**Background**

Flood-relief and rescue teams must bring supplies across mud, ditches and standing water where sending a crew is a risk. They need an eight-wheeled amphibious cargo vehicle without a driver, steered by radio. The teams are volunteers and service their equipment themselves with hand tools.

**Goals**

- Carry 500 kg on land and 330 kg afloat.
- Offer a flat load floor of at least 1.4 by 0.9 m.
- Reach 30 km/h on land with the full load, and 4 km/h in still water.
- Climb a 20 degree slope fully laden, and stand on it without power.
- Turn within a radius of 2 m, measured to the vehicle's middle.
- Look ahead from at least 1.9 m above the ground, over load and reeds.
- Come to a stand by itself when radio, control or electric supply fails, or when someone beside it presses an emergency stop.

**Constraints**

- Ready to drive, at most 3.3 m long, 1.7 m wide and 3.2 m high. In the store, at most 1.7 m high.
- At most 800 kg unladen, for the teams' trailers.
- Ground clearance of at least 180 mm.
- Outdoor use in mud and fresh water, from -5 to 35 °C.
- Petrol as fuel. 12 V for the teams' radio equipment, whose two antennas have 16 mm threaded bases with 50 ohm N connectors.
- 40 vehicles a year. Works cost of at most 45,000 euros each, with no more than 150,000 euros of tooling in all.
- The maker is a small builder of off-road vehicles with its own machine, sheet-metal and welding shops. It can buy from the usual trade suppliers of castings, forgings, gears, mouldings in rubber and plastics, composites, extrusions, electronics and vehicle components.

The designer's answer:

### What slope, ditch and water ask

I allow 700 kg for the vehicle, so 1,200 kg laden, or 11.8 kN.

- **Slope:** 11.8 × sin 20° = 4.0 kN. Soft ground adds about a tenth of the weight, which makes 5.2 kN. At a tyre radius of 0.315 m that is 820 N m a side. I size the drive for 1,000 N m a side, where the tyres slip at a grip of 0.54.
- **Ditch:** the vehicle may stand on four wheels. Doubled for shock, each then carries 5.9 kN.
- **Water:** 1,030 kg must float.

### Nothing may move through the hull except turning shafts

| Question | Chosen | Alternative, and why it loses |
|---|---|---|
| Springing | Soft 25 inch tyres on fixed axles | Sprung arms: eight swinging joints to seal below the waterline |
| Steering | Geared skid steering | Plain differential with a brake on each side: a turn stops one side's wheels in the mud |
| Drive to the axles | Roller chains inside the hull | Shafts with a bevel box at each axle: far more gears and housings for the cost aim |
| Hull | One formed plastic shell on a steel frame | Welded aluminium: metres of watertight seam on every vehicle |
| Drive in water | Paddles on the tyres | Propeller: another drive and seal, and it fouls in reeds |

The hull is 850 mm wide between the wheel wells, and its floor is 215 mm above the ground. At a waterline of 0.50 m it displaces about 0.85 × 2.55 × 0.285 = 0.62 m³ and the tyres 0.41 m³: together the 1,030 kg. The upper body's skirt starts at 705 mm.

### Turning while both sides pull

The input shaft drives a layshaft at 28:36, and this drives a ring drum at 27:73. Each output is a planet carrier between the drum's ring (79 teeth) and a sun (35). A differential turns both suns against the ring. At 1,000 rpm in, both outputs make 137 rpm in high range and 93 in low.

Braking one steering shaft stops its sun. That side then runs at 199 rpm and the other at 74. With a 1,220 mm track the radius is 610 × (199 + 74) / (199 - 74) = 1.33 m. With one side driving and the other dragged, both at full torque, the brake must hold 2 × 460 × 35/114 × 46/81 = 160 N m; its caliper gives 450.

The drum's teeth carry 5.8 kN. On module 3 and a 24 mm face the root stress is about 230 MPa, which suits case-hardened 16MnCr5, whose teeth endure about 430.

### Engine and speed

A bought 22 kW V-twin gives 60 N m. A belt drive takes it from 2.8:1 to 0.8:1. Pulling away in high range, that is 60 × 2.8 × 7.3 / 2 = 610 N m at each output; the slope takes 820 × 11/24 = 380. At 3,600 rpm the input makes 4,500, the outputs 615 and, through 11:24 chains, the axles 282 rpm: 33 km/h. Soft ground takes 1.2 kN × 8.3 m/s = 10 kW at 30 km/h.

The engine sits in a closed hull. A duct brings outside air from the right side to its blower, and a fan drives hot air out on the left.

### Chains that carry one, two or three axles

Each output drives axles 1 and 2; further chains link 2 to 3 and 3 to 4. The full 460 N m on an 11-tooth sprocket pulls 460 / 0.0338 = 13.6 kN. Chains with two or three axles behind them are duplex.

A slipper lifts each lower run. Behind the gearbox this run is taut in reverse. Fully raised under a worn chain to axle 2, the slipper bends it by 55 degrees, so its bar takes about 2 × 13.6 × sin 27.3° = 12.5 kN. So the bar is 42CrMo4, and it hangs on two M10 screws turned from above.

### Axles through a hull that grows

A middle wheel stands 162 mm outboard of its outer bearing, so 5.9 kN bends the axle with 960 N m there. At the 30.2 mm groove beside the splines 625 N m is left, or 231 MPa. With 1,000 N m of torque this makes 395 MPa; heat-treated 42CrMo4 yields at 650. The end axles meet obstacles first; their bearings stand 82 mm further out.

The bearing flanges stand on the frame with aluminium spacers, milled in one piece with them, so no bolt clamps plastic. Over 25 K the hull moves 994 × 0.000138 × 25 = 3.4 mm against the frame at the end axles. The spacers' holes leave 4 mm each way, between rubber gaskets.

### Load floor and lookout

The deck is 1,572 by 1,020 mm, on beams of 30 × 30 × 3 tube. If one beam takes 40% of the load, doubled for shock, it sees 3.9 kN × 766 / 8 = 375 N m, or 151 MPa; S235 yields at 235.

Camera and antennas need height, but the store is low. So a double tube hoop pivots on the bed rail and folds back 75 degrees. In steel it would weigh on its pivots with 180 N m. Friction linings under two disc springs each brake 90 of that, and the other 90 would drop it on whoever folds it. So the mast is of 5052 aluminium, which brings it down to 80 N m, and four nested springs press each lining with 11.6 kN. Together the linings brake 180 N m, and hold the mast even when water takes half their grip. Raising it takes 260 N m, or 220 N at the crossbars. The springs are pressed by only 0.4 mm, and the sheets' thickness can vary by almost as much. So shims under the pivot screws' heads, which aren't in the model yet, must make up for thin sheet, and the lock nuts are set until raising the mast takes these 220 N; this is checked again as the linings wear. Folded, three times its weight bends each of the four legs by 60 N m, or 37 MPa; beside a weld 5052 yields at 65.

### Stopping without power

Springs clamp a disc on each output. Oil pressure releases them, and stands only while a solenoid valve has current. The stop button, a blown fuse or a silent radio cuts that current, ignition and fuel. On the slope the outputs must hold 4.0 kN × 0.315 × 11/24 = 580 N m; the discs hold 900.

Electric actuators of 1 kN push the master cylinders, to 79 bar. Others of 300 N shift the gears, and a servo rated at 3 N m, with a peak of 6, moves the throttle. Camera pan and tilt are bought, with 1 N m each.

### Pieces at 40 a year

| Pieces | Material | Process, and what it asks |
|---|---|---|
| Hull, upper body | HDPE | Vacuum forming on one-sided moulds; draft and large radii |
| Hatch | ASA | Vacuum forming |
| Tank, air duct | HDPE | Rotomoulding; openings cut afterwards |
| Rails, trays, brackets | S235; outer rails S355 | Laser and bending; one inner rail serves both sides |
| Cross members, beams | S355, S235 tube | Sawing, drilling, welding |
| Mast | 5052 aluminium tube and sheet | Tube bending, laser, welding |
| Gearbox halves | A356 | Sand casting, bored from the joint face |
| Gears, most gearbox shafts | 16MnCr5 | Turning, hobbing, case-hardening, grinding |
| Axles; sprockets | 42CrMo4; C45 | Turning, splines cut |
| Gaskets | NBR | Moulding |

Engine, belt drive, wheels, chains, bearings, calipers, actuators and most electronics are bought.

### Order of assembly, cables and service

The frame is welded, then takes tensioners and gearbox, and is lowered into the hull. Axles enter from outside through hull and sprockets. Chains, engine, tank, batteries and electronics follow; then upper body, deck, rail, mast and wheels.

Cables run along the hull above the chains, and up the mast through grommets. They stay slack at its pivot. Eight screws free the deck, and the engine lies under the hatch.

### Check against the brief

| Target | Verdict |
|---|---|
| 500 kg on land | To be tested; deck beams and axles hold it, as worked above |
| 330 kg afloat | To be tested. I estimate 4 degrees of trim by the stern, with 100 mm of freeboard there |
| Load floor | Met: 1.57 × 1.02 m; laden, its 4 mm sheet can sag 7.5 mm before it rests on two of the beams |
| 30 km/h; 4 km/h afloat | Met by gearing and power, 33 km/h; afloat to be tested |
| 20° slope | Torque and holding met; grip to be tested |
| 2 m radius | 1.33 m without slip; to be tested |
| View from 1.9 m | Met: 2.14 m |
| Stops by itself | To be tested. The only stop button is on the mast's right leg, out of reach from the left side, which needs one of its own |
| Size ready to drive | Met: 2.98 × 1.51 × 2.90 m |
| Height in store | Met: 1.47 m |
| 800 kg | 685 kg estimated; to be weighed |
| Clearance | 215 mm on round tyres; laden, to be tested |
| -5 to 35 °C | To be tested; the hull has room for 25 K above or below the temperature at assembly. Sun and engine may heat the black hull further: this has to be measured, and the hull's holes for spacers and axles widened to suit |
| Petrol, 12 V, antenna bases | Met: 28 litre tank, two 12 V batteries, two 16.5 mm holes for the 16 mm N bases |
| Service with hand tools | Not shown; reach to the front tensioners is open |
| Cost | Not costed; quotes must show at most 45,000 euros a vehicle and 150,000 of tooling. One-sided moulds, chains, laser-cut sheet and bought units serve it |

Weak spots, some of them still open:

- The folded mast reaches far past the stern, so the stored vehicle is 4.4 m long.
- The engine can give a third more torque than I sized for in high range, and almost twice as much in low. On dry concrete the tyres grip well enough to pass this on, so the controller starts with the throttle held to 45 N m in high range and 30 in low, which makes 1,000 N m a side. The driver lifts this limit only on soft ground. The throttle positions for it are still to be measured on the engine.
- With worn chains and full torque, the inner rails' flanges yield under the tensioner screws. They must get gussets or thicker plate there before release.
- I estimate 11 kN on each layshaft bearing at full engine torque in low reverse, which shortens their life to (22.5 / 11)³ = 8.6 million turns, or 140 hours at 1,000 rpm. Whether the teams need more is to be asked.
- On each side the two front tensioners lie beside the openings, and are awkward to reach. If volunteers can't turn them with a long socket, screws or openings must move.

design.py (build123d, millimetres) builds the pieces and their assembly, and ends with product, the parts list, where each made piece names the folder of its shop programs. Its other words: bodies: what moves as one, the first standing still; joins: how the copies of a body hold; joints: a tree, each at 0 in the pose drawn; stops: copies that meet at the end of a range; loops: pins that close a linkage; couples: gears, screws, belts and cables; rolls: how it runs on the floor; cables: drawn only; order: each copy with the way it comes from, and how far; show: about six seconds of the product at work; along: threaded on before the wire is fixed; carries: the load of its use; yearly: how many are made in a year; spec: the ratings, loads, sizes and flows of such a product; drives: what moves each axis; tools: tool points with their payload; tolerances: datums, sizes and fits that matter, by piece. Part 1 of 5:

FILE: design.py
"""8x8 amphibious unmanned cargo carrier. x forward, y to its left, z up; the origin is on the ground amid the wheelbase."""

import functools
import math
from collections import namedtuple

from build123d import *


RIGHT, LEFT = SIDES = (-1, 1)
BASE = (Align.CENTER, Align.CENTER, Align.MIN)
TOP = (Align.CENTER, Align.CENTER, Align.MAX)
EDGE = 0.5  # chamfer on turned edges
K6, N7 = 0.012, 0.02  # what a shaft is over, and a housing under, the size of its ball bearing
H7 = 0.02  # what a housing is over a ball bearing that slides into it
RUBBER_TIGHT = 1  # what rubber is over its hole, or under its peg
CLEAR = {3: 3.4, 4: 4.5, 5: 5.5, 6: 6.6, 8: 9, 10: 11, 12: 13, 16: 16.5}  # clearance holes, ISO 273


def polar(radius, angle, centre=(0, 0)):
    return centre[0] + radius * math.cos(math.radians(angle)), centre[1] + radius * math.sin(math.radians(angle))


def heading(a, b):
    return math.degrees(math.atan2(b[1] - a[1], b[0] - a[0]))


def apex(a, from_a, b, from_b, hand):
    """The point at the given distances from a and b, to the left (1) or right (-1) of the line a to b."""
    base = math.dist(a, b)
    return polar(from_a, heading(a, b) + hand * math.degrees(math.acos((base**2 + from_a**2 - from_b**2) / (2 * base * from_a))), a)


def circle_of(count, radius, start=0):
    return [polar(radius, start + 360 * k / count) for k in range(count)]


def tan(angle):
    return math.tan(math.radians(angle))


def cos(angle):
    return math.cos(math.radians(angle))


def sin(angle):
    return math.sin(math.radians(angle))


# ---------------------------------------------------------------- wheels: 25 x 12-9 paddle tyres, five studs on 114.3
AXLE_PITCH, AXLE_Z, TRACK = 663, 315, 1220
AXLE_XS = [k * AXLE_PITCH for k in (1.5, 0.5, -0.5, -1.5)]
RIM_R, RIM_HALF, RIM_WALL, RIM_LIP_R, RIM_DISC, RIM_BORE = 114, 120, 3, 130, 4, 60
TYRE_SECTION = [(130, RIM_HALF), (146, 132), (168, 141), (195, 145), (222, 143), (248, 134), (269, 118), (284, 94), (294, 55), (299, 0)]  # radius, half width
TYRE_WALL, PADDLES, PADDLE_FOOT, PADDLE_TIP = 9, 26, 18, 8
PADDLE_PATH = [(299, 0, 0, 16), (297, 24, 2.5, 16), (292, 62, 9, 16), (280, 101, 16, 16), (262, 123, 20, 14), (236, 138, 22, 9), (212, 143, 23, 3)]  # radius, half width, lag, height
STUDS, STUD_CIRCLE, STUD_D, STUD_LENGTH = 5, 114.3, 12, 32
HUB_T, HUB_Y, HUB_BORE, STUD_HOLES = 12, 655, 40.1, circle_of(STUDS, STUD_CIRCLE / 2)
HUB = [(150, HUB_T), (RIM_BORE - 0.2, 6)]

# ---------------------------------------------------------------- plan of hull and body at the seam
SEAM_Z, HALF_WIDTH = 750, 680
NOSE_X, NOSE_R, TAIL_X, TAIL_R = 1530, 445, -1400, 295
LIP_DRAFT, SKIRT_Z, SEAM_SCREW_Z, SEAM_SCREW_PITCH = 1.5, 705, 725, 170
STRIP_T, STRIP_H = 20, 46
SKIRT_FLAT_Y = HALF_WIDTH + 0.3  # the front body lies on this flat under the rub strip while its vents are cut

# ---------------------------------------------------------------- lower hull
HULL_WALL, HULL_Z, HULL_KNUCKLE_Z, HULL_TOP, HULL_FLARE, SEAM_PLAY = 6.5, 215, 700, 742, 25.2, 3  # below the seam
SEAM_SEAL_Z, SEAM_SEAL_H, SEAM_SEAL_T, SEAM_SCREW_LENGTH = 715, 25, 5, 45  # foam, free, between the hull's lip and the skirt
WELL_Y, WELL_ARCH, WELL_DRAFT, WELL_R, HULL_R, KNUCKLE_R = 425, 350, 1.5, 80, 30, 60
BOW_X, BOW_RISE = 1200, 45
AXLE_HOLE, DRAIN_D, DRAIN_Y, DRAIN_Z = 44, 25, 300, 262
SCUPPER_X, SCUPPER_Y, SCUPPER_Z, SKIN_LENGTH = -1200, 250, 600, 30  # the bed drains through the stern
OUTLET_Y, OUTLET_Z, ELBOW_DEPTH, ELBOW_DROP = 140, 830, 36, 60  # the bilge pump's outlet lies in the upper body

# ---------------------------------------------------------------- upper body, hood and hatch
BODY_WALL, BODY_LEAN, BODY_R, BODY_SPLIT_X, ROOT_GAP = 5.5, 16, 18, -80, 0.3
LEDGE_Z, HOOD_X, HOOD_Z, HOOD_FALL, HOOD_BACK_R = 890, 557, 1085, 3.4, 25
BED_FRONT, BED_REAR, BED_HALF, BED_Z, BED_DRAFT, BED_CORNER, BED_R, BED_LIP_R = 450, -1280, 560, 770, 5, 80, 18, 25
BED_OPENINGS = [(-50, 375), (-1085, -110)]  # from x, to x; under the deck
BED_OPENING_HALF, OPENING_R = 430, 30
VENT_X, VENT_Z, VENT_LENGTH, VENT_HALF_REAR, VENT_HALF_FRONT, VENT_R = 775, 902, 450, 124, 102, 28
SCREEN_T, SCREEN_LAP, SCREEN_ROLL, SCREEN_SWEEP, SCREEN_SLOT, SCREEN_PITCH = 1.5, 17, 360, 25, 7, 10
SCREEN_ROWS, SCREEN_ROW_PITCH, SCREEN_BAR, EXHAUST_HOLE = 4, 50, 3, 56  # 400 cm2 of cooling air a side
HATCH_X, HATCH_LENGTH, HATCH_HALF_REAR, HATCH_HALF_FRONT, HATCH_NOSE_R, HATCH_HEEL_R = 818, 597, 394, 355, 130, 25
HATCH_T, HATCH_GAP, HATCH_LAP, HATCH_OPEN = 4, 3, 40, 162
HATCH_SEAL_T, HATCH_SEAL_W = 4.5, 14  # free
SCOOP_REAR, SCOOP_FRONT, SCOOP_HALF_REAR, SCOOP_HALF_FRONT, SCOOP_H = 20, 540, 156, 118, 54
SCOOP_RAMP, SCOOP_LEAN, SCOOP_R = 30, 20, 8
SCOOP_VENTS, SCOOP_FRONT_VENT, SCOOP_VENT_H, SCOOP_VENT_D = [(120, 310), (335, 495)], 150, 26, 32  # from, to along the side
SCOOP_SCREEN_T, SCOOP_SCREEN_H, SCOOP_SCREEN_LAP = 1, 40, 8
HINGE_Y, HINGE_W, HINGE_LEAF, HINGE_T, HINGE_KNUCKLE, HINGE_RIVETS = 258, 44, 26, 3, 12, (17, 13)
LATCH_AT, LATCH_ANGLE, LATCH_LENGTH, LATCH_W, LATCH_RAMP = (522, 372), 60, 72, 18, 25
RING_X, RING_Z, RING_PLATE, RING_SCREW = -175, 835, (72, 62, 3), 26
GROMMET_AT, GROMMET_D, GROMMET_WAYS, MAST_CABLE_D = (-1170, 598), 32, (-8, 0, 8), 6
FILLER_X, ISOLATOR_X, FITTING_Z, FITTING_D, FITTING_FLANGE_D, FITTING_T = 105, -640, 817, 48, 86, 3  # on the left side
FILLER_RIVETS, ISOLATOR_SCREWS = circle_of(4, 35, 45), circle_of(2, 35, 90)
CLIP_XS, CLIP_Z = (600, 655, 710), 1030
DUCT_WALL, DUCT_R, DUCT_Y, DUCT_LOW, DUCT_TOP, DUCT_SILL, DUCT_DRAIN_D = 4, 8, 335, 462, 1042, 756, 10
FAN_X, FAN_D, FAN_DEPTH, FAN_RIVET_R = 118, 200, 52, 112  # behind the left screen

# ---------------------------------------------------------------- bed rail and mast
RAIL_D, RAIL_WALL, RAIL_Y, RAIL_Z, RAIL_FRONT, RAIL_REAR, RAIL_R = 32, 2, 580, 1025, 515, -1275, 135
BRACKET_T, BRACKET_BOLT_Y, BRACKET_BOLT_SPAN = 6, 603, 70
PAD, PAD_T, PAD_SQUEEZED, LEG_GAP = (110, 38), 2, 1.7, 0.5  # rubber seals the body under each bracket
WELD_NUT_D, WELD_NUT_LENGTH, WELD_NUT_PLAY, NUT_WAY = {6: 10, 8: 14}, 20, 0.2, 18  # round nuts reach up through the body, so deck and brackets are clamped on steel
BRACKET_Z = LEDGE_Z + PAD_SQUEEZED
RAIL_BRACKET_X, RAIL_BRACKET_W, RAIL_BRACKET_DROP = 410, 130, 90
MAST_BRACKET_X, MAST_BRACKET_W, MAST_BRACKET_DROP = -860, 200, 125
MAST_LEAN, MAST_FOLD, HOOP_D, HOOP_WALL, HOOP_H, HOOP_R, HOOP_SPACING = 13, 75, 35, 2, 1240, 120, 160
HOOP_FOOT = (-1021, 1037)  # x, z of the rear hoop's ends
FOOT_T, FOOT_GAP, PIVOT, LOCK, PIVOT_D, LOCK_D, LOCK_LENGTH = 6, 1, (-1078, 1068), (-812, 1068), 12, 10, 22
PIVOT_SHOULDER, PIVOT_THREAD, STOP_D, STOP_LENGTH = 20, 16, 16, 20
PIVOT_SPRING, PIVOT_WASHER, PIVOT_LINING = (12.2, 25, 6), (12.2, 26, 1), (12.2, 44, FOOT_GAP)  # 11.6 kN on each lining: the two pivots brake 180 N m, and the mast weighs on them with 80
FOOT_R, FOOT_EDGE_ANGLE, FOOT_TOP, FOOT_TOE, STOP_REACH = 22, 55, 1112, 75, 30
LEG_PLATE_T, LEG_PLATE_Z, LEG_PLATE_FLANGE = 3, (1335, 1800), 22
TOP_PLATE_T, TOP_PLATE_HALF, TOP_PLATE_LAP = 4, 400, 12
ANTENNA_Y, ANTENNA_LENGTH, ANTENNA_D, ANTENNA_LEAN, ANTENNA_STUD = 362, 635, 22, 5, 16
CAMERA_AHEAD, CAMERA_BASE_D, CAMERA_BASE_H, CAMERA_BALL, CAMERA_DROP = 95, 84, 18, 92, 74
CAMERA_BRACKET_T, CAMERA_BRACKET_W, CAMERA_BRACKET_STEP = 3, 130, 41
CAMERA_BRACKET_SCREWS = [(x, y) for x in (-35, 5) for y in (-48, 0, 48)]
CAMERA_SCREWS = circle_of(4, 30, 45)
STOP_BOX, STOP_BOX_Z, STOP_BOX_HOLES = (90, 150, 115), 1445, [(0, -50), (0, 50)]
UPRIGHT_Y = RAIL_Y - RAIL_D / 2 - BRACKET_T  # inner face of the brackets' uprights
FOOT_Y = UPRIGHT_Y - FOOT_GAP - FOOT_T
HOOP_Y = FOOT_Y - HOOP_D / 2
MAST_TOP = polar(HOOP_H, 90 + MAST_LEAN, (HOOP_FOOT[0] + HOOP_SPACING / 2, HOOP_FOOT[1]))  # amid the two crossbars
TOP_PLATE_Z = MAST_TOP[1] + HOOP_D / 2
FOLD_STOP = polar(FOOT_R + STOP_D / 2, FOOT_EDGE_ANGLE + MAST_FOLD + 90, polar(STOP_REACH, FOOT_EDGE_ANGLE + MAST_FOLD, PIVOT))
MAST_STOPS = [(LOCK[0] - 20, PIVOT[1] - FOOT_TOE - STOP_D / 2), FOLD_STOP]  # raised and folded
CAMERA_AT = (MAST_TOP[0] + CAMERA_AHEAD, 0, TOP_PLATE_Z - CAMERA_BRACKET_STEP - CAMERA_BRACKET_T)

# ---------------------------------------------------------------- frame
INNER_T, OUTER_T, FRAME_HALF_LENGTH, FRAME_HOLE = 5, 8, 1135, 44
INNER_Y, INNER_LOW, INNER_TOP, INNER_FLANGE = 220, 225, 405, 40
GASKET_T, GASKET_SQUEEZE = 5, 0.2  # as fitted, at the axle
# The bearing flanges stand on the frame with four spacers; between its gaskets the hull may grow 4 mm each way round them.
SPACER_D, SPACER_H, SPACER_BORE, SPACER_WAY = 16, HULL_WALL + 2 * GASKET_T, 10.5, 24
OUTER_Y, OUTER_LOW, OUTER_TOP, OUTER_FLANGE = WELL_Y - HULL_WALL - GASKET_T, 245, 385, 50
TUBE, TUBE_WALL, TUBE_R = 30, 3, 4  # square tube
CROSS_H, CROSS_XS, TIE_XS, TIE_TOP = 60, (1105, 200, -200, -1105), (791, 431, -640), 330
CROSS_RAISED, CROSS_TIE_XS, CROSS_TIE_RAISED = dict.fromkeys(CROSS_XS[1:3], 22), (903, -903), 39  # over the chains' lower runs, when these are taken up
INNER_WINDOWS, OUTER_WINDOWS, DRIVER_HOLE = (-560, 560), (-585, 585), 20
BEAM_XS, BEAM_HALF, POST_Y = (RAIL_BRACKET_X, BODY_SPLIT_X, -490, MAST_BRACKET_X, -1115), 630, 383
BEAM_Z = BED_Z - BODY_WALL - TUBE / 2
STAY_PLATE, STAY_T = (100, 34), 8
STAY_LENGTH, STAY_HOLES = LEDGE_Z - BED_Z - STAY_T, [(hand * BRACKET_BOLT_SPAN / 2, 0) for hand in (-1, 1)]
DECK_T, DECK_FRONT, DECK_REAR, DECK_HALF, DECK_R = 4, 422, -1150, 510, 25
DECK_Z, DECK_SEAL_T, DECK_SEAL_W, DECK_SCREW_Y = BED_Z + 2, 3, 36, 480  # foam, free, under the deck's rim
DECK_SCREWS = [(x, side * DECK_SCREW_Y) for x in (BEAM_XS[0], *BEAM_XS[2:]) for side in SIDES]
TRAY_T, TRAY_LENGTH, TRAY_HALF, MID_TRAY_X, REAR_TRAY_X = 3, 496, 360, 0, -666
TRAY_Z, CLINCH_D = INNER_TOP + TRAY_T, 8.7  # self-clinching nuts M6

# ---------------------------------------------------------------- axles: turned pieces are lists of (diameter, length[, chamfer])
Gear = namedtuple("Gear", "module teeth shift", defaults=[0])
SPLINE, DRIVE_SPLINE = Gear(1.25, 24), Gear(1, 33, -0.1)  # inside the gearbox; under sprockets and stopping discs
PRESSURE_ANGLE, BACKLASH, RELIEF = 20, 0.15, 12


def tip_d(gear):
    return gear.module * (gear.teeth + 2 + 2 * gear.shift)


def root_d(gear):
    return gear.module * (gear.teeth - 2.5 + 2 * gear.shift)


def centres(a, b):
    return a.module * (a.teeth + b.teeth) / 2


def length(steps):
    return sum(step[1] for step in steps)


BEARINGS = {"6203": (17, 40, 12), "6005": (25, 47, 12), "6205": (25, 52, 15), "6305": (25, 62, 17), "6207": (35, 72, 17), "61816": (80, 100, 10)}  # bore, outside, width
SEALS = {25: (42, 7), 35: (62, 7), 45: (72, 8)}  # DIN 3760, by shaft: outside, width
SLIDING = 0.03  # what a shaft is under size where a bearing only passes over it, or where it runs in a bush
SPLINED, DRIVE_SPLINED, RUN_OUT, DRIVE_RUN_OUT = tip_d(SPLINE), tip_d(DRIVE_SPLINE), (26.5, RELIEF), (30.2, RELIEF)
# self-aligning flanged bearing units of size 206, on two M10 bolts
INSERT_BORE, INSERT_D, INSERT_FROM, INSERT_TO, FLANGE_R, FLANGE_EAR_R, FLANGE_T, FLANGE_H, FLANGE_HOLE = 30, 40, 4, 42, 41.5, 12.5, 13, 30, 12
FLANGE_BOLTS, INSERT_SEAT = circle_of(2, 116.5 / 2), (INSERT_BORE - 0.01, INSERT_TO - INSERT_FROM - 0.5)
END_BOLT, END_TAP, END_WASHER = 10, 30, (11, 34, 3)
OUTER_FLANGE_D, OUTER_FLANGE_T, OUTER_BOLTS, OUTER_SEAT = 138, 18, circle_of(4, 50, 45), BEARINGS["6207"][2] + SEALS[45][1] + 2
OUTER_FLANGE_STEPS, OUTER_FLANGE_BORE = [(OUTER_FLANGE_D, SPACER_H + OUTER_FLANGE_T), (88, 18)], [(64, SPACER_H + 9), (72 - N7, OUTER_SEAT)]
EXTENSION, EXTENSION_BORE = [OUTER_FLANGE_STEPS[0], (88, 100)], [(64, SPACER_H + 91), (72 - N7, OUTER_SEAT)]
AXLE_END_Y, AXLE_SPLINE_END_Y = INNER_Y - INNER_T - INSERT_FROM - INSERT_SEAT[1], 347


def axle_steps(housing_bore):
    """Only the outer bearing's own seat is tight."""
    seat_y, seat = OUTER_Y + housing_bore[0][1], BEARINGS["6207"][2]
    return [INSERT_SEAT, (DRIVE_SPLINED, AXLE_SPLINE_END_Y - AXLE_END_Y - INSERT_SEAT[1]), DRIVE_RUN_OUT, (DRIVE_SPLINED, seat_y - AXLE_SPLINE_END_Y - RELIEF),
            (35 + K6, seat), (45, HUB_Y - seat_y - seat), (HUB_BORE - 0.1, HUB_T)]


AXLE, END_AXLE = axle_steps(OUTER_FLANGE_BORE), axle_steps(EXTENSION_BORE)

# ---------------------------------------------------------------- chains, ISO 606 12A: two strands where two or three axles hang on one chain
CHAIN_PITCH, ROLLER_D, CHAIN_INSIDE, PLATE_T, PLATE_H, STRAND_PITCH = 19.05, 11.91, 12.6, 4, 17, 22.78
AXLE_TEETH, OUTPUT_TEETH, TOOTH_W, CHAIN_YS = 24, 11, 11.5, (258, 328)
OUTPUT_SHROUD = 45  # hub and groove of the 11-tooth sprockets lie under the chain's plates, ISO 606 12A
SPROCKET_WINDOWS, SET_SCREW, SET_SCREW_LENGTH, SET_SCREW_BACK = circle_of(8, 50), 8, 10, 7  # the flanges' screws are driven through the windows


def rim_width(strands):
    return TOOTH_W + (strands - 1) * STRAND_PITCH


def sprocket_steps(tip, groove, hub, strands):
    """The hubs of two sprockets on one shaft meet midway between the chains."""
    row = (tip, TOOTH_W, 1.5)
    return [row, *[(groove, STRAND_PITCH - TOOTH_W), row] * (strands - 1), (hub, (CHAIN_YS[1] - CHAIN_YS[0] - rim_width(strands)) / 2)]


AXLE_SPROCKETS, OUTPUT_SPROCKETS = ({strands: sprocket_steps(*sizes, strands) for strands in (1, 2)} for sizes in ((155, 126, 56), (76, OUTPUT_SHROUD, OUTPUT_SHROUD)))
# A slipper lifts each lower run. Its bar lies in slots of both rails and hangs on two jack screws, which are turned from above.
SLIPPER_CROWN, SLIPPER_R, SLIPPER_LENGTH, SLIPPER_UNDER, SLIPPER_T, SLIPPER_BAR_D, SLIPPER_BAR_PLAY = 19, 110, 90, 23, 46, 22, 0.5
SLIPPER_BAR_Y, JACK_YS, JACK_D, JACK_LENGTHS = 184, (198, 381), 10, (160, 140)
SLIPPER_BAR = [(SLIPPER_BAR_D, OUTER_Y - 0.5 - SLIPPER_BAR_Y)]
Tensioner = namedtuple("Tensioner", "x z tilt travel")
TENSIONERS = [Tensioner(822, 303, -24, 40), Tensioner(478, 319, 34, 30), Tensioner(-31, 264, 0, 46), Tensioner(-694, 264, 0, 46)]  # for each chain from the front


def pitch_r(teeth):
    return CHAIN_PITCH / 2 / sin(180 / teeth)


# ---------------------------------------------------------------- steering gearbox: 7.3 : 1 high, 10.7 : 1 low
FORWARD_PINION, FORWARD_WHEEL = Gear(2.5, 28), Gear(2.5, 36)
REVERSE_PINION, REVERSE_IDLER, DRUM_PINION, DRUM_WHEEL = Gear(3, 21), Gear(3, 17), Gear(3, 27), Gear(3, 73)
HIGH_PINION, HIGH_WHEEL, LOW_PINION, LOW_WHEEL = Gear(2, 31), Gear(2, 67), Gear(2, 43), Gear(2, 55)
DIFF_SUN, DIFF_PLANET, STEER_PINION, SUN_WHEEL = Gear(1.5, 22, -0.2), Gear(1.5, 15, 0.2), Gear(3, 46), Gear(3, 81)
SUN, PLANET, RING = Gear(2, 35), Gear(2, 21, 0.45), Gear(2, 79)
PLANET_ORBIT, DIFF_ORBIT, DIFF_PAIR, FORK_REACH = 57, centres(DIFF_SUN, DIFF_PLANET), 23.1, 62
GEARBOX_X, GEARBOX_Z = 611, 434  # the outputs: 60 links to axle 1 and 50 to axle 2

# shaft centres, as (x, z) from the outputs
OUTPUT = (0, 0)
STEER = polar(centres(STEER_PINION, SUN_WHEEL), 105)
LAY = apex(OUTPUT, centres(DRUM_PINION, DRUM_WHEEL), STEER, centres(HIGH_PINION, HIGH_WHEEL), -1)
INPUT = polar(centres(FORWARD_PINION, FORWARD_WHEEL), 45, LAY)
IDLER = apex(LAY, centres(DRUM_PINION, REVERSE_IDLER), INPUT, centres(REVERSE_PINION, REVERSE_IDLER), 1)
RANGE_ROD, DIRECTION_ROD = polar(FORK_REACH, -8, LAY), polar(FORK_REACH, -30, INPUT)
DIFF_SPREAD = 2 * math.degrees(math.asin(DIFF_PAIR / 2 / DIFF_ORBIT))
DIFF_PINS = [polar(DIFF_ORBIT, k * 180 / DIFF_SUN.teeth + hand * DIFF_SPREAD / 2) for hand in (-1, 1) for k in (0, 15, -15)]  # the pairs stand whole half teeth apart

# stations along y, and the pieces between them
PLAY, BOSS_Y, POCKET_Y, SLEEVE_ROOM = 0.25, 76, 108, 36
FORWARD_W, DRUM_W, RANGE_W, STEER_W, PLANET_W = 20, 24, 16, 10, 20  # face widths
WEB_HALF, RING_D, RING_LENGTH, REGISTER_D, REGISTER_H = 13, 196, 36, 168, 2.5
DIFF_HALF, DIFF_D, DIFF_BORE = 30, 102, 83
FORWARD_Y = POCKET_Y - PLAY - FORWARD_W
DIRECTION_Y = FORWARD_Y - PLAY - SLEEVE_ROOM
REVERSE_Y, DRUM_Y = DIRECTION_Y - PLAY - DRUM_W, WEB_HALF + RING_LENGTH - DRUM_W
LOW_Y, HIGH_Y = -DIFF_HALF - PLAY - RANGE_W, SLEEVE_ROOM - DIFF_HALF + PLAY
OUTPUT_END_Y, CARRIER_Y, STEER_Y, END_SEAT_Y = 1, 26, BOSS_Y - PLAY - STEER_W, -BOSS_Y - 12
COLLAR_W = 16  # clamp collars
LAY_BOSS_Y = 2 * COLLAR_W + PLAY - LOW_Y  # the layshaft's right bearing lies behind the rims of sun wheel and steering pinion
LAY_END_Y = -LAY_BOSS_Y - 17
DRUM_BEARING_Y, STEER_BEARING_Y, STOPPING_HUB_Y, STEERING_DISC_Y = 54, 125, 130, 152
OUTPUT_BRACKET_Y, OUTPUT_BRACKET_T, OUTPUT_BRACKET_W = 389, 8, 150
OUTPUT_SHAFT = [(25 + K6, 12), (SPLINED, 13), RUN_OUT, (35 + K6, BOSS_Y - CARRIER_Y - RELIEF + 17), (35 - SLIDING, STOPPING_HUB_Y - RELIEF - BOSS_Y - 17), DRIVE_RUN_OUT,
                (DRIVE_SPLINED, OUTPUT_BRACKET_Y - INSERT_TO - STOPPING_HUB_Y), INSERT_SEAT]
STOPPING_DISC, STEERING_DISC, DISC_D, DISC_T = [(56, 8), (180, 6), (56, 21)], [(180, 6), (52, 38)], 180, 6
STEER_JOURNAL, DIFF_BUSH_LENGTH = 28, 15  # the differential and its planets run in wrapped bushes, ISO 3547
STEERING_SHAFT = [(16, 8.75), (tip_d(DIFF_SUN), 20.75, 0), (STEER_JOURNAL - SLIDING, RANGE_W + PLAY), (25 + K6, BOSS_Y + 17 - DIFF_HALF - RANGE_W),
                  (25 - SLIDING, STEER_BEARING_Y - BOSS_Y - 17), (25 + K6, 15), (25 - SLIDING, STEERING_DISC_Y + length(STEERING_DISC) - STEER_BEARING_Y - 15)]
END_SEAT = (17 + K6, 12)  # in a 6203 bearing
LAYSHAFT = [(25 + K6, 17), (25, LAY_BOSS_Y - DIFF_HALF), (SPLINED, SLEEVE_ROOM), (25 + K6, 119)]
INPUT_SHAFT = [END_SEAT, (25, DIRECTION_Y + BOSS_Y), (SPLINED, SLEEVE_ROOM), (25 + K6, FORWARD_W + 2 * PLAY + 15), (25 - SLIDING, 152)]
LAY_HUB_D, LAY_HUB_Y = 44, 75  # where the hubs of drum pinion and forward wheel meet on their key
DRUM_PINION_STEPS = [(LAY_HUB_D, 2.5), (tip_d(DRUM_PINION), DRUM_W, 0), (LAY_HUB_D, LAY_HUB_Y - DRUM_Y - DRUM_W)]
FORWARD_WHEEL_STEPS = [(LAY_HUB_D, FORWARD_Y - LAY_HUB_Y), (tip_d(FORWARD_WHEEL), FORWARD_W, 0)]
STEER_PINION_STEPS = [(44, STEER_Y - DIFF_HALF - RANGE_W - PLAY), (tip_d(STEER_PINION), STEER_W, 0)]
SUN_SEAT_D, SUN_BORE, DIFF_BUSH_BORE, BUSH_TIGHT, BUSH_PLAY = 71, 42, 32, 0.04, 0.06
CAGE_D, CAGES, SUN_NEEDLES = 30, {RANGE_W: 13, FORWARD_W: 20, DRUM_W: 20}, 16  # needle cages in the loose gears, by face width; drawn cups in the suns
PLANET_JOURNAL, PLANET_CAGE_D, PLANET_CAGE_W = 20, 24, 17  # each output planet runs on a needle cage, whose inner race is its pin
LOOSE_BORE, PLANET_BORE = (d + 0.03 for d in (CAGE_D, PLANET_CAGE_D))  # F6, the outer races of needle cages K 25 x 30 and K 20 x 24
SUN_WHEEL_STEPS = [(80 + K6, 10), (85, STEER_Y - DRUM_BEARING_Y - 10), (tip_d(SUN_WHEEL), STEER_W, 0)]
SUN_STEPS = [(tip_d(SUN), DRUM_BEARING_Y - CARRIER_Y - PLAY, 0), (SUN_SEAT_D, length(SUN_WHEEL_STEPS), 0)]
RING_SCREW_ANGLE = 15
SUN_WHEEL_WINDOWS, SUN_WHEEL_WINDOW_D = circle_of(6, 80, RING_SCREW_ANGLE), 48  # the drum cover's screws are driven through the windows
CARRIER, PLANET_PINS, PLANET_PIN_SEAT = [(38, 1), (146, 12), (40, 10)], circle_of(3, PLANET_ORBIT), 18
PLANET_PIN = [(PLANET_PIN_SEAT + 0.05, 12), (PLANET_JOURNAL, PLANET_W + 2 * PLAY, 0.3), (30, 3)]
WEB = [(REGISTER_D - 0.05, REGISTER_H), (RING_D, 2 * WEB_HALF), (REGISTER_D - 0.05, REGISTER_H)]
WEB_BORE, WEB_WINDOWS, WEB_WINDOW_D = [(154, REGISTER_H), (47 + H7, 12), (42, 2 * OUTPUT_END_Y, 0), (47 + H7, 12), (154, REGISTER_H)], circle_of(6, 52), 36
REGISTER, RING_SCREWS = (REGISTER_D, 3), circle_of(6, 91, RING_SCREW_ANGLE)
RIGHT_RING_BORE, LEFT_RING_BORE = [REGISTER, (155, RING_LENGTH - 3, 0)], [REGISTER, (155, RING_LENGTH - 6, 0), REGISTER]
# The drum's teeth lie between the web's bearings and the cover's, which rides on the left sun wheel.
DRUM_COVER_Y, DRUM_COVER = WEB_HALF + RING_LENGTH - REGISTER_H, [WEB[0], (RING_D, 6), (116, 10)]
DRUM_COVER_BORE = [(154, 4), (94, DRUM_BEARING_Y - DRUM_COVER_Y - 4), (100 - N7, 11)]
RIGHT_RING, LEFT_RING = [(RING_D, RING_LENGTH)], [(RING_D, RING_LENGTH - DRUM_W), (tip_d(DRUM_WHEEL), DRUM_W, 0)]
DIFF_CASE = [(DIFF_D, SLEEVE_ROOM + 0.5), (tip_d(HIGH_WHEEL), RANGE_W, 0), (DIFF_D, 23.5)]
DIFF_CASE_BORE, DIFF_JOURNAL, DIFF_JOURNAL_BORE = [(DIFF_BORE, 2 * DIFF_HALF), (DIFF_BUSH_BORE, RANGE_W)], 12, 14
DIFF_OIL_WAYS, DIFF_OIL_WAY_D = circle_of(3, DIFF_ORBIT, 60), 8  # splash enters through both end walls, between the pairs of planets
DIFF_CIRCLE, DIFF_TAP, DIFF_DOWEL_D, DIFF_DOWEL_DEPTH = (DIFF_D + DIFF_BORE) / 4, 12, 5, 11
DIFF_SCREWS, DIFF_DOWELS = circle_of(4, DIFF_CIRCLE, 45), [polar(DIFF_CIRCLE, angle) for angle in (0, 170)]
DIFF_PLANET_STEPS = [(DIFF_JOURNAL - 0.05, 16.25), (17, 21.75), (tip_d(DIFF_PLANET), 37.75, 0), (DIFF_JOURNAL - 0.05, 16.25)]
IDLER_PIN = [(16.04, 12), (32, DRUM_Y + BOSS_Y - PLAY), (25, POCKET_Y - DRUM_Y - PLAY), (15.97, 12.5)]
SLEEVE, DOG_R, DOG_D, DOG_LENGTH = [(62, 7), (51, 6), (62, 7)], 21, 6, 32
DOG_WINDOW, DOG_SWEEP, DOG_DEPTH = 7, 80, 7  # each dog has 80 degrees in 120 to drop into
DOG_SEAT = DOG_D - 0.01
SHIFT_TRAVEL = SLEEVE_ROOM + 2 * PLAY - length(SLEEVE)
FORK_T, FORK_R, FORK_GAP, FORK_BOSS_R, ROD_D, ROD_Y, ROD_TAP = 5, 36, 52, 13, 12, -BOSS_Y - 15, 12
SHIFT_ROD = [(ROD_D - 0.05, POCKET_Y + 25 - ROD_Y)]
KEY_W, KEY_H, KEY_DEPTH, KEYWAY_TO, KEYED_BORE = 8, 7, 4, 15.8, 25.03  # DIN 6885 on 25 shafts
PINION_KEY, DISC_KEY, PULLEY_KEY, LAY_KEY = (61, 28), (173, 40), (235, 50), (68, 70)  # y and length
TWIN_KEYS, DISC_SCREW_Z = (0, 180), 26  # steering pinions and discs each sit on two keys
CALIPER_R, CALIPER_SPAN, CALIPER_REACH, CALIPER_LENGTH, PISTON_R, PISTON_H, SPRING_POT_H, PLUG_Y = 106, 48, 33, 55, 78, 11, 17, 97
CALIPER_HOLES = [(CALIPER_R, hand * CALIPER_SPAN / 2) for hand in (-1, 1)]
CALIPERS = [(STEER, 244, STEERING_DISC_Y - CALIPER_REACH), (OUTPUT, 205, STOPPING_HUB_Y + STOPPING_DISC[0][1] - CALIPER_REACH)]  # disc, the caliper's angle, and y of its bosses
CALIPER_SCREWS = [(polar(hand * CALIPER_SPAN / 2, angle + 90, polar(CALIPER_R, angle, disc)), y) for disc, angle, y in CALIPERS for hand in (-1, 1)]

# the cast halves: rooms as (centre, radius) at their floors
CASE_WALL, CASE_FLOOR_Y, CASE_DRAFT, CASE_R, CASE_FLANGE_T, CASE_FLANGE_W = 6, BOSS_Y + 3, 1.5, 5, 14, 28
CASE_ROOM = [(OUTPUT, 131), (DIRECTION_ROD, 26), (INPUT, 50), (STEER, 79)]
CASE_POCKET = [(LAY, 54), (DIRECTION_ROD, 19), (INPUT, 43), (IDLER, 22)]
DOWEL_PLAY = 0.06  # in the left half
CASE_SCREW_COUNT, CASE_SCREW_OUT, CASE_DOWEL_D, LUG_X, LUG_ZS, LUG_R = 10, 18, 8, 180, (-30, -70), 14
MOUNT_T, PLUGS = 10, {RIGHT: [(0, -112), (85, -50)], LEFT: [polar(60, 130, STEER)]}  # drain and oil level; breather, where the oil is filled
ACTUATOR_BOSS_Y, NOSE_THREAD, NOSE_LENGTH, NOSE_TAP = BOSS_Y + 35, 20, 14, 16.5
LAY_WAY_D, CAP_D, CAP_W, CAP_Y = 40, 47, 7, LAY_BOSS_Y + 27  # an anvil reaches the layshaft and its right inner ring from outside; a sealing cap shuts its way
# bosses as (centre, outside diameter, y of the inner face, y of the top, [(bore, to y), ...]); each bearing and each seal has a shoulder of its own
OUTPUT_BOSS = (OUTPUT, 92, BOSS_Y, 108, [(72 + H7, BOSS_Y + 17 + PLAY), (62, 103), (50, 108)])
STEER_BOSS = (STEER, 78, BOSS_Y, 151, [(62 + H7, BOSS_Y + 17), (54, STEER_BEARING_Y - 1), (52 + H7, STEER_BEARING_Y + 15), (42, 148), (34, 151)])
INPUT_BOSS = (INPUT, 70, POCKET_Y, 135, [(52 + H7, POCKET_Y + 15), (42, 131), (34, 135)])
CASE_BOSSES = {
    RIGHT: [OUTPUT_BOSS, STEER_BOSS, (LAY, 76, LAY_BOSS_Y, CAP_Y, [(62 - N7, LAY_BOSS_Y + 17), (LAY_WAY_D, CAP_Y)]),
            (INPUT, 56, BOSS_Y, BOSS_Y + 19, [(40 + H7, BOSS_Y + 12.5), (30, BOSS_Y + 13.5)]), (IDLER, 32, BOSS_Y, BOSS_Y + 19, [(16, BOSS_Y + 13)]),
            *[(at, 34, BOSS_Y, ACTUATOR_BOSS_Y, [(ROD_D, ACTUATOR_BOSS_Y)]) for at in (RANGE_ROD, DIRECTION_ROD)]],
    LEFT: [OUTPUT_BOSS, STEER_BOSS, (LAY, 76, POCKET_Y, 132, [(62 + H7, 125.5), (LAY_WAY_D, 126.5)]), INPUT_BOSS, (IDLER, 32, POCKET_Y, 127, [(16, 121)]),
           *[(at, 26, POCKET_Y, 143, [(ROD_D, 135)]) for at in (RANGE_ROD, DIRECTION_ROD)]],
}
CALIPER_BOSS_D, CALIPER_SCREW, CALIPER_TAP, PLUG_BOSS_D, PLUG_THREAD = 28, 10, 17.5, 26, 12


def mesh(a, at_a, angle, b, at_b):
    """The angle of a tooth of gear b that meshes with gear a, which has a tooth at the given angle."""
    line = heading(at_a, at_b)
    return (line + 180 - (180 + (angle - line) * a.teeth) / b.teeth) % (360 / b.teeth)


def across_differential(angle):
    """From a tooth of the right sun: the teeth of the six planets, then that of the left sun."""
    first = [mesh(DIFF_SUN, OUTPUT, angle, DIFF_PLANET, pin) for pin in DIFF_SEATS[:3]]
    second = [mesh(DIFF_PLANET, a, turn, DIFF_PLANET, b) for a, turn, b in zip(DIFF_SEATS, first, DIFF_SEATS[3:])]
    return first + second, mesh(DIFF_PLANET, DIFF_SEATS[3], second[0], DIFF_SUN, OUTPUT)


# how the teeth stand when the output rings and suns are at 0
LAY_TURN = mesh(DRUM_WHEEL, OUTPUT, 0, DRUM_PINION, LAY)
INPUT_TURN = mesh(FORWARD_WHEEL, LAY, LAY_TURN, FORWARD_PINION, INPUT)
IDLER_TURN = mesh(DRUM_PINION, LAY, LAY_TURN, REVERSE_IDLER, IDLER)
REVERSE_TURN = mesh(REVERSE_IDLER, IDLER, IDLER_TURN, REVERSE_PINION, INPUT)
DIFF_TURN = mesh(HIGH_PINION, LAY, LAY_TURN, HIGH_WHEEL, STEER)
LOW_TURN = mesh(LOW_WHEEL, STEER, DIFF_TURN, LOW_PINION, LAY)
DIFF_SEATS = [polar(DIFF_ORBIT, heading(OUTPUT, pin) + DIFF_TURN) for pin in DIFF_PINS]
STEER_TURNS = {RIGHT: mesh(SUN_WHEEL, OUTPUT, 0, STEER_PINION, STEER)}
DIFF_PLANET_TURNS, LEFT_SUN_TURN = across_differential(STEER_TURNS[RIGHT])
STEER_TURNS[LEFT] = min((STEER_TURNS[RIGHT] + 360 * k / STEER_PINION.teeth for k in range(STEER_PINION.teeth)),
                        key=lambda turn: abs(math.remainder(turn - LEFT_SUN_TURN, 360 / DIFF_SUN.teeth)))
PLANET_TURNS = [mesh(SUN, OUTPUT, 0, PLANET, pin) for pin in PLANET_PINS]

# ---------------------------------------------------------------- engine and belt drive
ENGINE_X, ENGINE_PLATE_T, ENGINE_PLATE_LENGTH, CRANK_H, ENGINE_FACE_Y = 1060, 10, 330, 135, 130
ENGINE_BOLTS, ENGINE_FOOT_T = [(x, y) for y in (90, -150) for x in (-115, 115)], 16
CRANK_D, CRANK_END_Y, CRANK_Z = 28.575, 265, INNER_TOP + ENGINE_PLATE_T + CRANK_H  # 1 1/8 inch keyed shaft
BELT_Y, BELT_W, BELT_T, BELT_ON_DRIVING, BELT_ON_DRIVEN, DRIVING_R, DRIVEN_R, PULLEY_END_T = 225, 30, 14, 42, 118, 105, 138, 12
CYLINDER_ANGLE, SILENCER_AT, SILENCER_D, SILENCER_LENGTH = 45, (0, 215, 290), 130, 380  # from the crank's middle
SILENCER_OUTLET = (-5, SILENCER_AT[1] + SILENCER_D / 2 + 10, SILENCER_AT[2])
TAILPIPE_D, TAILPIPE_WALL, TAILPIPE_R, TAILPIPE_RUN, TAILPIPE_BEND = 35, 1.5, 90, 100, BODY_LEAN  # square to the left screen, in which it ends
SHIELD_GAP, SHIELD_T, BLOWER_Z, BLOWER_D = 14, 1, 25, 190
SERVO_AT, SERVO, SERVO_SCREW, SERVO_SHAFT_X, THROTTLE = (0, -245, 230), (60, 30, 56), 38, 14, 75  # from the crank's middle

# ---------------------------------------------------------------- tank, brakes and electrics
TANK, TANK_X, TANK_WALL, TANK_R = (220, 640, 230), 105, 4, 25  # 28 litres
NECK_D, NECK_H, NECK_Y, NECK_R, FILLER_D, FILLER_WALL, FILLER_BEND = 70, 30, 220, 3, FITTING_D, 4, 26
FILLER_KNEE, FILLER_LOW, FILLER_TAIL, FILLER_THREAD, INLET_H = 34, 712, 60, 14, 34  # the hose falls from the filler to the tank's inlet
STRAP_T, STRAP_W, STRAP_FOOT = 2, 25, 28
TANK_STRAP_Y = NECK_Y - NECK_D / 2 - NECK_R - STRAP_W / 2  # the necks keep the tank from sliding
BATTERY, BATTERY_R, BATTERY_X, BATTERY_Y, POLE, POLE_H = (130, 196, 165), 4, -775, 115, (38, 72), 18  # size U1
PLUS, MINUS = 1, -1  # on each battery the plus post is the left one, and the thicker
POLE_D = {PLUS: 19.5, MINUS: 17.9}
MAT_T, MAT_SQUEEZED = 4, 3.4  # rubber under each battery
BATTERY_TOP = MAT_SQUEEZED + BATTERY[2]
BRAKE_XS, BRAKE_Z, BRAKE_TRAVEL, BRAKE_ACTUATOR_Y, MASTER_Y = (-125, -172, -219), 26, 25, -110, -50
MASTER_BORE = 12.7  # 79 bar from 1 kN
BRAKE_FEET, MASTER_FEET, UNIT_FOOT_T = [(-14, -172), (14, 12)], [(-15, -12), (15, 132)], 6  # from each unit's front face
# sealed units on the trays as (x, y), (length, width, height); each has a lug at both ends of its width
FUSE_BOX, COMPUTER = ((-768, 300), (150, 70, 110)), ((-595, 165), (150, 240, 80))
CONTROLLER, JUNCTION, DUMP_VALVE = ((-595, -165), (150, 200, 70)), ((-172, 275), (150, 70, 45)), ((-42, 30), (40, 50, 70))
SOCKET_D, SOCKET_H, STUD_YS, STUD_Z = 14, 14, (-14, 14), 25  # keyed sockets, and the junction box's supply studs
FUSE_SOCKETS, JUNCTION_SOCKETS = [(x, y) for x in range(-60, 61, 20) for y in (-17, 17)], [(x, y) for x in range(-60, 61, 24) for y in (-17, 17)]
COMPUTER_SOCKETS = [(x, 98) for x in range(-60, 61, 20)]
LUG_OUT, BOX_WALL, LID_T, GLAND_YS, GLAND_Z = 11, 4, 4, (-54, -18, 18, 54), 40
BOARD, BOARD_T, BOARD_Z, BOARD_X, PLUG_X = (80, 150), 1.6, 14, -22, 18
BOARD_HOLES = [(BOARD_X + x, y) for x in (-35, 35) for y in (-70, 0, 70)]
PLUG_ROWS, PLUG_PITCH, PEG_X, PEG_D = (1, 4, 2, 4), 4.2, 11, 3  # Mini-Fit Jr. headers, one behind each of the case's sockets
(SENSOR_X, SENSOR_Z), SENSOR_THREAD, SENSOR_GAP = polar(72, 150, (AXLE_XS[1], AXLE_Z)), 12, 1.2
PUMP_X, PUMP_D, PUMP_H, PUMP_SCREW_Y, PUMP_LUG_T = 57, 70, 125, 48, 4

# ---------------------------------------------------------------- the load: packs as (length, width, height), and where they lie as (x, y, turn)
BALE, BALE_XS, PACK_R = (545, 1000, 122), (140, -412, -964), 75
PACKS = {"Long pack": ((300, 470, 245), [(355, -320, 0), (-290, 318, 0)]),
         "Large pack": ((320, 380, 280), [(345, 366, 0), (-305, -397, 90), (-695, -345, 90), (-650, -15, 90), (-650, 335, 90), (-1045, 5, 0)]),
         "Small pack": ((300, 260, 262), [(355, 45, 0), (48, -428, 0), (35, -150, 0), (30, 135, 0), (25, 420, 0), (-290, -78, 90), (-1055, -335, 0), (-1040, 345, 0)])}
PACK_Z = DECK_Z + DECK_T + BALE[2]
CARGO_STRAPS = [(320, -720), (70, -10), (-735, 150), (-750, -745)]  # x on the right rail, x on the left


# ================================================================ sketches and features that many pieces share
def contour(steps, inside=False):
    """The (radius, z) corners of turned steps, with each outer edge chamfered."""
    way, z, points = -1 if inside else 1, 0, []
    for k, (d, long, *own) in enumerate(steps):
        edge, r = own[0] if own else EDGE, d / 2
        start, end = (edge > 0 and (not 0 <= j < len(steps) or way * (d - steps[j][0]) > 2 * edge) for j in (k - 1, k + 1))
        points += [(r - way * edge, z), (r, z + edge)] if start else [(r, z)]
        z += long
        points += [(r, z - edge), (r - way * edge, z)] if end else [(r, z)]
    return points


def half_section(points):
    return Face(Wire.make_polygon([(r, 0, z) for r, z in points]))


def turn(steps, bore=None):
    """Revolves turned steps about z, round a stepped bore or a plain one of the given diameter."""
    bore = [(bore, length(steps))] if isinstance(bore, (int, float)) else bore
    inside = contour(bore, inside=True) if bore else [(0, 0), (0, length(steps))]
    revolve(half_section(contour(steps) + inside[::-1]), Axis.Z)


def plain(gear, width):
    return [(tip_d(gear), width, 0)]


def flank(gear, thin, inner_r, outer_r):
    """(radius, half angle) up one flank of an involute tooth that is thinned by the given backlash."""
    alpha = math.radians(PRESSURE_ANGLE)
    base = gear.module * gear.teeth / 2 * math.cos(alpha)
    on_base = (math.pi / 2 + 2 * gear.shift * math.tan(alpha) - thin / gear.module) / gear.teeth + math.tan(alpha) - alpha
    low = max(inner_r, base)
    radii = [inner_r] * (inner_r < base - 0.01) + [low, low + 0.42 * (outer_r - low), outer_r]
    return [(r, math.degrees(on_base - math.tan(a := math.acos(min(1, base / r))) + a)) for r in radii]


def toothed(gear, thin, inner_r, outer_r):
    """The outline of a gear with a tooth on +x."""
    side, pitch, edges = flank(gear, thin, inner_r, outer_r), 360 / gear.teeth, []
    for k in range(gear.teeth):
        up, down = ([Vector(polar(r, k * pitch + hand * half)) for r, half in side] for hand in (-1, 1))
        edges += [Edge.make_line(up[0], up[1]), Edge.make_line(down[1], down[0])] * (len(side) > 3)
        edges += [Edge.make_three_point_arc(*up[-3:]), Edge.make_line(up[-1], down[-1]), Edge.make_three_point_arc(*down[:-4:-1])]
        edges.append(Edge.make_line(down[0], polar(inner_r, (k + 1) * pitch - side[0][1])))
    return Face(Wire(edges))


def hob(gear, start, width, thin=BACKLASH):
    """Cuts the gaps between outer teeth."""
    gaps = Face(Wire.make_circle(tip_d(gear) / 2 + 2), [toothed(gear, thin, root_d(gear) / 2, tip_d(gear) / 2 + 0.1).outer_wire()])
    extrude(Pos(0, 0, start) * gaps, width, dir=(0, 0, 1), mode=Mode.SUBTRACT)


def pilot_d(gear):
    return gear.module * (gear.teeth - 1.6)


def socket(gear, play=0.0, outer_r=None):
    """The outline of inner teeth, with a gap on +x."""
    return toothed(gear, -play, pilot_d(gear) / 2 - 0.1, outer_r or tip_d(gear) / 2 + 0.25 * gear.module)


def broach(section, depth):
    extrude(section, depth, dir=(0, 0, 1), mode=Mode.SUBTRACT)

def drill(points, d, top, depth, way=-1, point=False):
    """Holes along z from the given height; a blind one ends in the drill's point."""
    corners = [(0, 0), (d / 2, 0), (d / 2, way * depth), (0, way * (depth + 0.3 * d * point))]
    with Locations(*[(x, y, top) for x, y in points]):
        add(Solid.revolve(half_section(corners), 360, Axis.Z), mode=Mode.SUBTRACT)


COARSE = {3: 0.5, 4: 0.7, 5: 0.8, 6: 1, 8: 1.25, 10: 1.5, 12: 1.75, 16: 2}  # pitches, ISO 261


def tap(points, d, top, depth, way=-1):
    """Blind tapped holes: the tap drill goes two pitches further."""
    drill(points, d, top, depth, way)
    drill(points, d - COARSE[d], top, depth + 2 * COARSE[d], way, point=True)


def bore_at(places, d, depth):
    """Holes down the z axis of each place."""
    with Locations(*places):
        Cylinder(d / 2, 2 * depth, mode=Mode.SUBTRACT)


def set_screw_hole(z, angle):
    with Locations(Rot(0, 0, angle) * Pos(0, 0, z) * Rot(0, 90, 0)):
        Cylinder(SET_SCREW / 2, 40, align=BASE, mode=Mode.SUBTRACT)


def keyway(key, start, angle=0):
    """For a key (y, length) in a shaft that starts at the given y."""
    extrude(Rot(0, 0, angle) * (Plane.YZ.offset(12.5 - KEY_DEPTH) * Pos(0, key[0] - start) * slot_face(key[1], KEY_W, 90)), KEY_H, mode=Mode.SUBTRACT)


def hub_keyway(depth):
    broach(oblong(0, KEYWAY_TO, KEY_W / 2 + 0.02, 0), depth)


def twin_keyways():
    return oblong(-KEYWAY_TO, KEYWAY_TO, KEY_W / 2 + 0.02, 0)


def slot_face(long, wide, angle=0):
    with BuildSketch() as sketch:
        SlotOverall(long, wide, rotation=angle)
    return sketch.face()


def rounded(corners, radii):
    """A polygon, anticlockwise, with a radius at each corner (one for all, or a list; 0 leaves it sharp)."""
    face = Face(Wire.make_polygon(corners))
    for corner, radius in zip(corners, radii if isinstance(radii, (list, tuple)) else [radii] * len(corners)):
        if radius:
            face = face.fillet_2d(radius, [face.vertices().sort_by_distance(corner)[0]])
    return face if face.normal_at().Z > 0 else -face


def oblong(x0, x1, half, radius, far_half=None):
    far = far_half or half
    return rounded([(x0, -half), (x1, -far), (x1, far), (x0, half)], radius)


def wrapped(circles, grow=0.0):
    """A band drawn taut, anticlockwise, round circles (centre, radius); it passes outside those of negative radius."""
    circles = [(at, r + grow) for at, r in circles]
    runs = []
    for (a, ra), (b, rb) in zip(circles, circles[1:] + circles[:1]):
        normal = heading(a, b) - math.degrees(math.acos((ra - rb) / math.dist(a, b)))
        runs.append((polar(ra, normal, a), polar(rb, normal, b), normal))
    edges = []
    for (at, r), before, after in zip(circles, runs[-1:] + runs, runs):
        sweep = (after[2] - before[2]) % 360 - 360 * (r < 0)
        edges += [Edge.make_three_point_arc(before[1], polar(r, before[2] + sweep / 2, at), after[0]), Edge.make_line(*after[:2])]
    return Wire(edges)


def shifted(points, by):
    """The polyline that runs the given distance to the left of this one."""
    ways = [heading(a, b) for a, b in zip(points, points[1:])]
    turns = [math.remainder(b - a, 360) for a, b in zip(ways[:1] + ways, ways + ways[-1:])]
    return [polar(by / cos(t / 2), way + t / 2 + 90, p) for p, way, t in zip(points, ways[:1] + ways, turns)], turns


def folded(points, t, radii):
    """The section of bent sheet that lies to the left of a polyline, with its inside radii."""
    other, turns = shifted(points, t)
    radii = [0, *(radii if isinstance(radii, (list, tuple)) else [radii] * (len(points) - 2)), 0]
    near, far = ([r and r + t * (hand * a > 0) for r, a in zip(radii, turns)] for hand in (1, -1))
    return rounded(points + other[::-1], near + far[::-1])


def creases(shape, keep=lambda edge: True):
    """The edges at which two faces meet at an angle."""
    def angle(edge):
        faces = [face for face in shape.faces() if any(edge.is_same(own) for own in face.edges())]
        return len(faces) == 2 and faces[0].normal_at(edge @ 0.5).get_angle(faces[1].normal_at(edge @ 0.5))
    return [edge for edge in shape.edges() if keep(edge) and angle(edge) > 4]


def level(shape, z):
    return [edge for edge in shape.edges() if all(abs((edge @ u).Z - z) < 1e-3 for u in (0, 0.5, 1))]


def across(x, y, z, way, angle=0):
    """A place with its z axis along +y or -y, turned by an angle from +x toward +z."""
    return Plane((x, y, z), x_dir=(cos(angle), 0, sin(angle)), z_dir=(0, way, 0)).location


def handed(side):
    """Turns what is drawn for the left side round to the given side."""
    return Rot(0, 0, 90 - 90 * side)


# ================================================================ hull, body and hatch
def plan(inset, z):
    """The outline at the seam, drawn in all round."""
    return Pos(0, 0, z) * oblong(TAIL_X + inset, NOSE_X - inset, HALF_WIDTH - inset, [TAIL_R - inset, NOSE_R - inset, NOSE_R - inset, TAIL_R - inset])


def skirt_inset(z):
    return (z - SEAM_Z) * tan(LIP_DRAFT)


def lip_inset(z):
    return BODY_WALL + SEAM_PLAY + skirt_inset(HULL_TOP) + (HULL_TOP - z) * tan(LIP_DRAFT)


def hull_inset(z):
    return lip_inset(HULL_KNUCKLE_Z) + (HULL_KNUCKLE_Z - z) * tan(HULL_FLARE)


def on_wall(x, z, side, depth=0):
    """A place on the body's leaning side, with z outward."""
    y = HALF_WIDTH - (z - SEAM_Z) * tan(BODY_LEAN)
    return Plane((x, side * y, z), x_dir=(1, 0, 0), z_dir=(0, side * cos(BODY_LEAN), sin(BODY_LEAN))).offset(-depth).location


def on_stern(y, z):
    return Plane((TAIL_X + hull_inset(z), y, z), x_dir=(0, 1, 0), z_dir=(-cos(HULL_FLARE), 0, -sin(HULL_FLARE))).location


def seam_screws():
    """Places on the skirt, evenly spaced, with z outward; the joint of the two bodies lies between two."""
    half = Wire([edge for edge in split(plan(skirt_inset(SEAM_SCREW_Z), SEAM_SCREW_Z), Plane.ZX).edges() if edge.center().Y > 1])
    count, places = round(half.length / SEAM_SCREW_PITCH), []
    for k in range(count):
        at, along = half.position_at((k + 0.5) / count), half.tangent_at((k + 0.5) / count)
        out = along.cross(Vector(0, 0, 1))
        out *= math.copysign(cos(LIP_DRAFT), out.dot(at))
        places += [Plane((at.X, side * at.Y, at.Z), z_dir=(out.X, side * out.Y, sin(LIP_DRAFT))).location for side in SIDES]
    return places


SEAM_SCREWS = seam_screws()
STATIONS = [(side, x) for side in SIDES for x in AXLE_XS]
HOOD = Pos(HOOD_X, 0, HOOD_Z) * Rot(0, HOOD_FALL, 0)
HATCH = HOOD * Pos(HATCH_X - HOOD_X, 0, 0)  # the middle of the hatch's rear edge, on the hood
HATCH_TOP = HATCH_GAP + HATCH_T
HINGE_HOLES = [(HINGE_RIVETS[0], side * HINGE_Y + hand * HINGE_RIVETS[1]) for side in SIDES for hand in (-1, 1)]
LATCHES = [HATCH * Pos(LATCH_AT[0], side * LATCH_AT[1], 0) * Rot(0, 0, side * LATCH_ANGLE) for side in SIDES]
SCREEN_RIVETS = [(x, hand * (VENT_HALF_REAR + (VENT_HALF_FRONT - VENT_HALF_REAR) * x / VENT_LENGTH + SCREEN_LAP / 2)) for x in (30, 165, 300) for hand in (-1, 1)]
BRACKETS = [(x, side * BRACKET_BOLT_Y) for x in (RAIL_BRACKET_X, MAST_BRACKET_X) for side in SIDES]
BRACKET_BOLTS = [(x + dx, y) for x, y in BRACKETS for dx, _ in STAY_HOLES]
BRACKET_RIVETS = [on_wall(x + hand * (wide / 2 - 25), LEDGE_Z, side) * Pos(0, side * (drop - 22), 0)
                  for x, wide, drop in ((RAIL_BRACKET_X, RAIL_BRACKET_W, RAIL_BRACKET_DROP), (MAST_BRACKET_X, MAST_BRACKET_W, MAST_BRACKET_DROP))
                  for side in SIDES for hand in (-1, 1)]
RING_SCREWS_AT = [on_wall(RING_X + hand * RING_SCREW, RING_Z, side) for side in SIDES for hand in (-1, 1)]
WALL_RIVETS = [on_wall(VENT_X, VENT_Z, side) * Pos(x, y, 0) for side in SIDES for x, y in SCREEN_RIVETS]
CLIP_RIVETS = [on_wall(x, CLIP_Z, RIGHT) for x in CLIP_XS]
HOOD_RIVETS = [HATCH * Pos(-x, y, 0) for x, y in HINGE_HOLES]
HULL_FITTINGS = [on_stern(side * y, z) for y, z in ((DRAIN_Y, DRAIN_Z), (SCUPPER_Y, SCUPPER_Z)) for side in SIDES]
SCUPPERS = [Pos(SCUPPER_X, side * SCUPPER_Y, BED_Z) for side in SIDES]
OUTLET = Plane((TAIL_X + (OUTLET_Z - SEAM_Z) * tan(BODY_LEAN), OUTLET_Y, OUTLET_Z), x_dir=(0, 1, 0), z_dir=(-cos(BODY_LEAN), 0, sin(BODY_LEAN))).location
FILLER, ISOLATOR = (on_wall(x, FITTING_Z, LEFT) for x in (FILLER_X, ISOLATOR_X))
FAN_RIVETS = [polar(FAN_RIVET_R, angle, (FAN_X, 0)) for angle in (45, 135, 225, 315)]


def wheel_well(depth):
    """The arch over the left wheels, with its drafted wall."""
    arch = WELL_ARCH + depth
    with BuildPart() as well:
        extrude(Plane.XZ * Pos(0, AXLE_Z - WELL_ARCH) * oblong(-AXLE_XS[0] - arch, AXLE_XS[0] + arch, WELL_ARCH + arch, arch), -2 * HALF_WIDTH)
        split(bisect_by=Plane((0, WELL_Y - depth, AXLE_Z), z_dir=(0, cos(WELL_DRAFT), -sin(WELL_DRAFT))))
        fillet(creases(well.part, lambda edge: edge.center().Y < HALF_WIDTH and edge.center().Z > 1), WELL_R + depth)
    return well.part


@functools.cache
def hull_form(depth, top):
    """The hull as a solid, the given depth under its skin."""
    floor, knuckle = HULL_Z + depth, HULL_KNUCKLE_Z + depth * sin((HULL_FLARE + LIP_DRAFT) / 2) / cos((HULL_FLARE - LIP_DRAFT) / 2)
    flare = depth / cos(HULL_FLARE)
    with BuildPart() as hull:
        loft([plan(hull_inset(floor) + flare, floor), plan(hull_inset(knuckle) + flare, knuckle), plan(lip_inset(top) + depth / cos(LIP_DRAFT), top)], ruled=True)
        fillet(level(hull.part, knuckle), KNUCKLE_R - depth)
        split(bisect_by=Plane((BOW_X, 0, HULL_Z), z_dir=(-sin(BOW_RISE), 0, cos(BOW_RISE))).offset(depth))
        well = wheel_well(depth)
        add([well, well.mirror(Plane.XZ)], mode=Mode.SUBTRACT)
        fillet(creases(hull.part, lambda edge: edge.center().Z < HULL_KNUCKLE_Z), HULL_R - depth)
    return hull.part
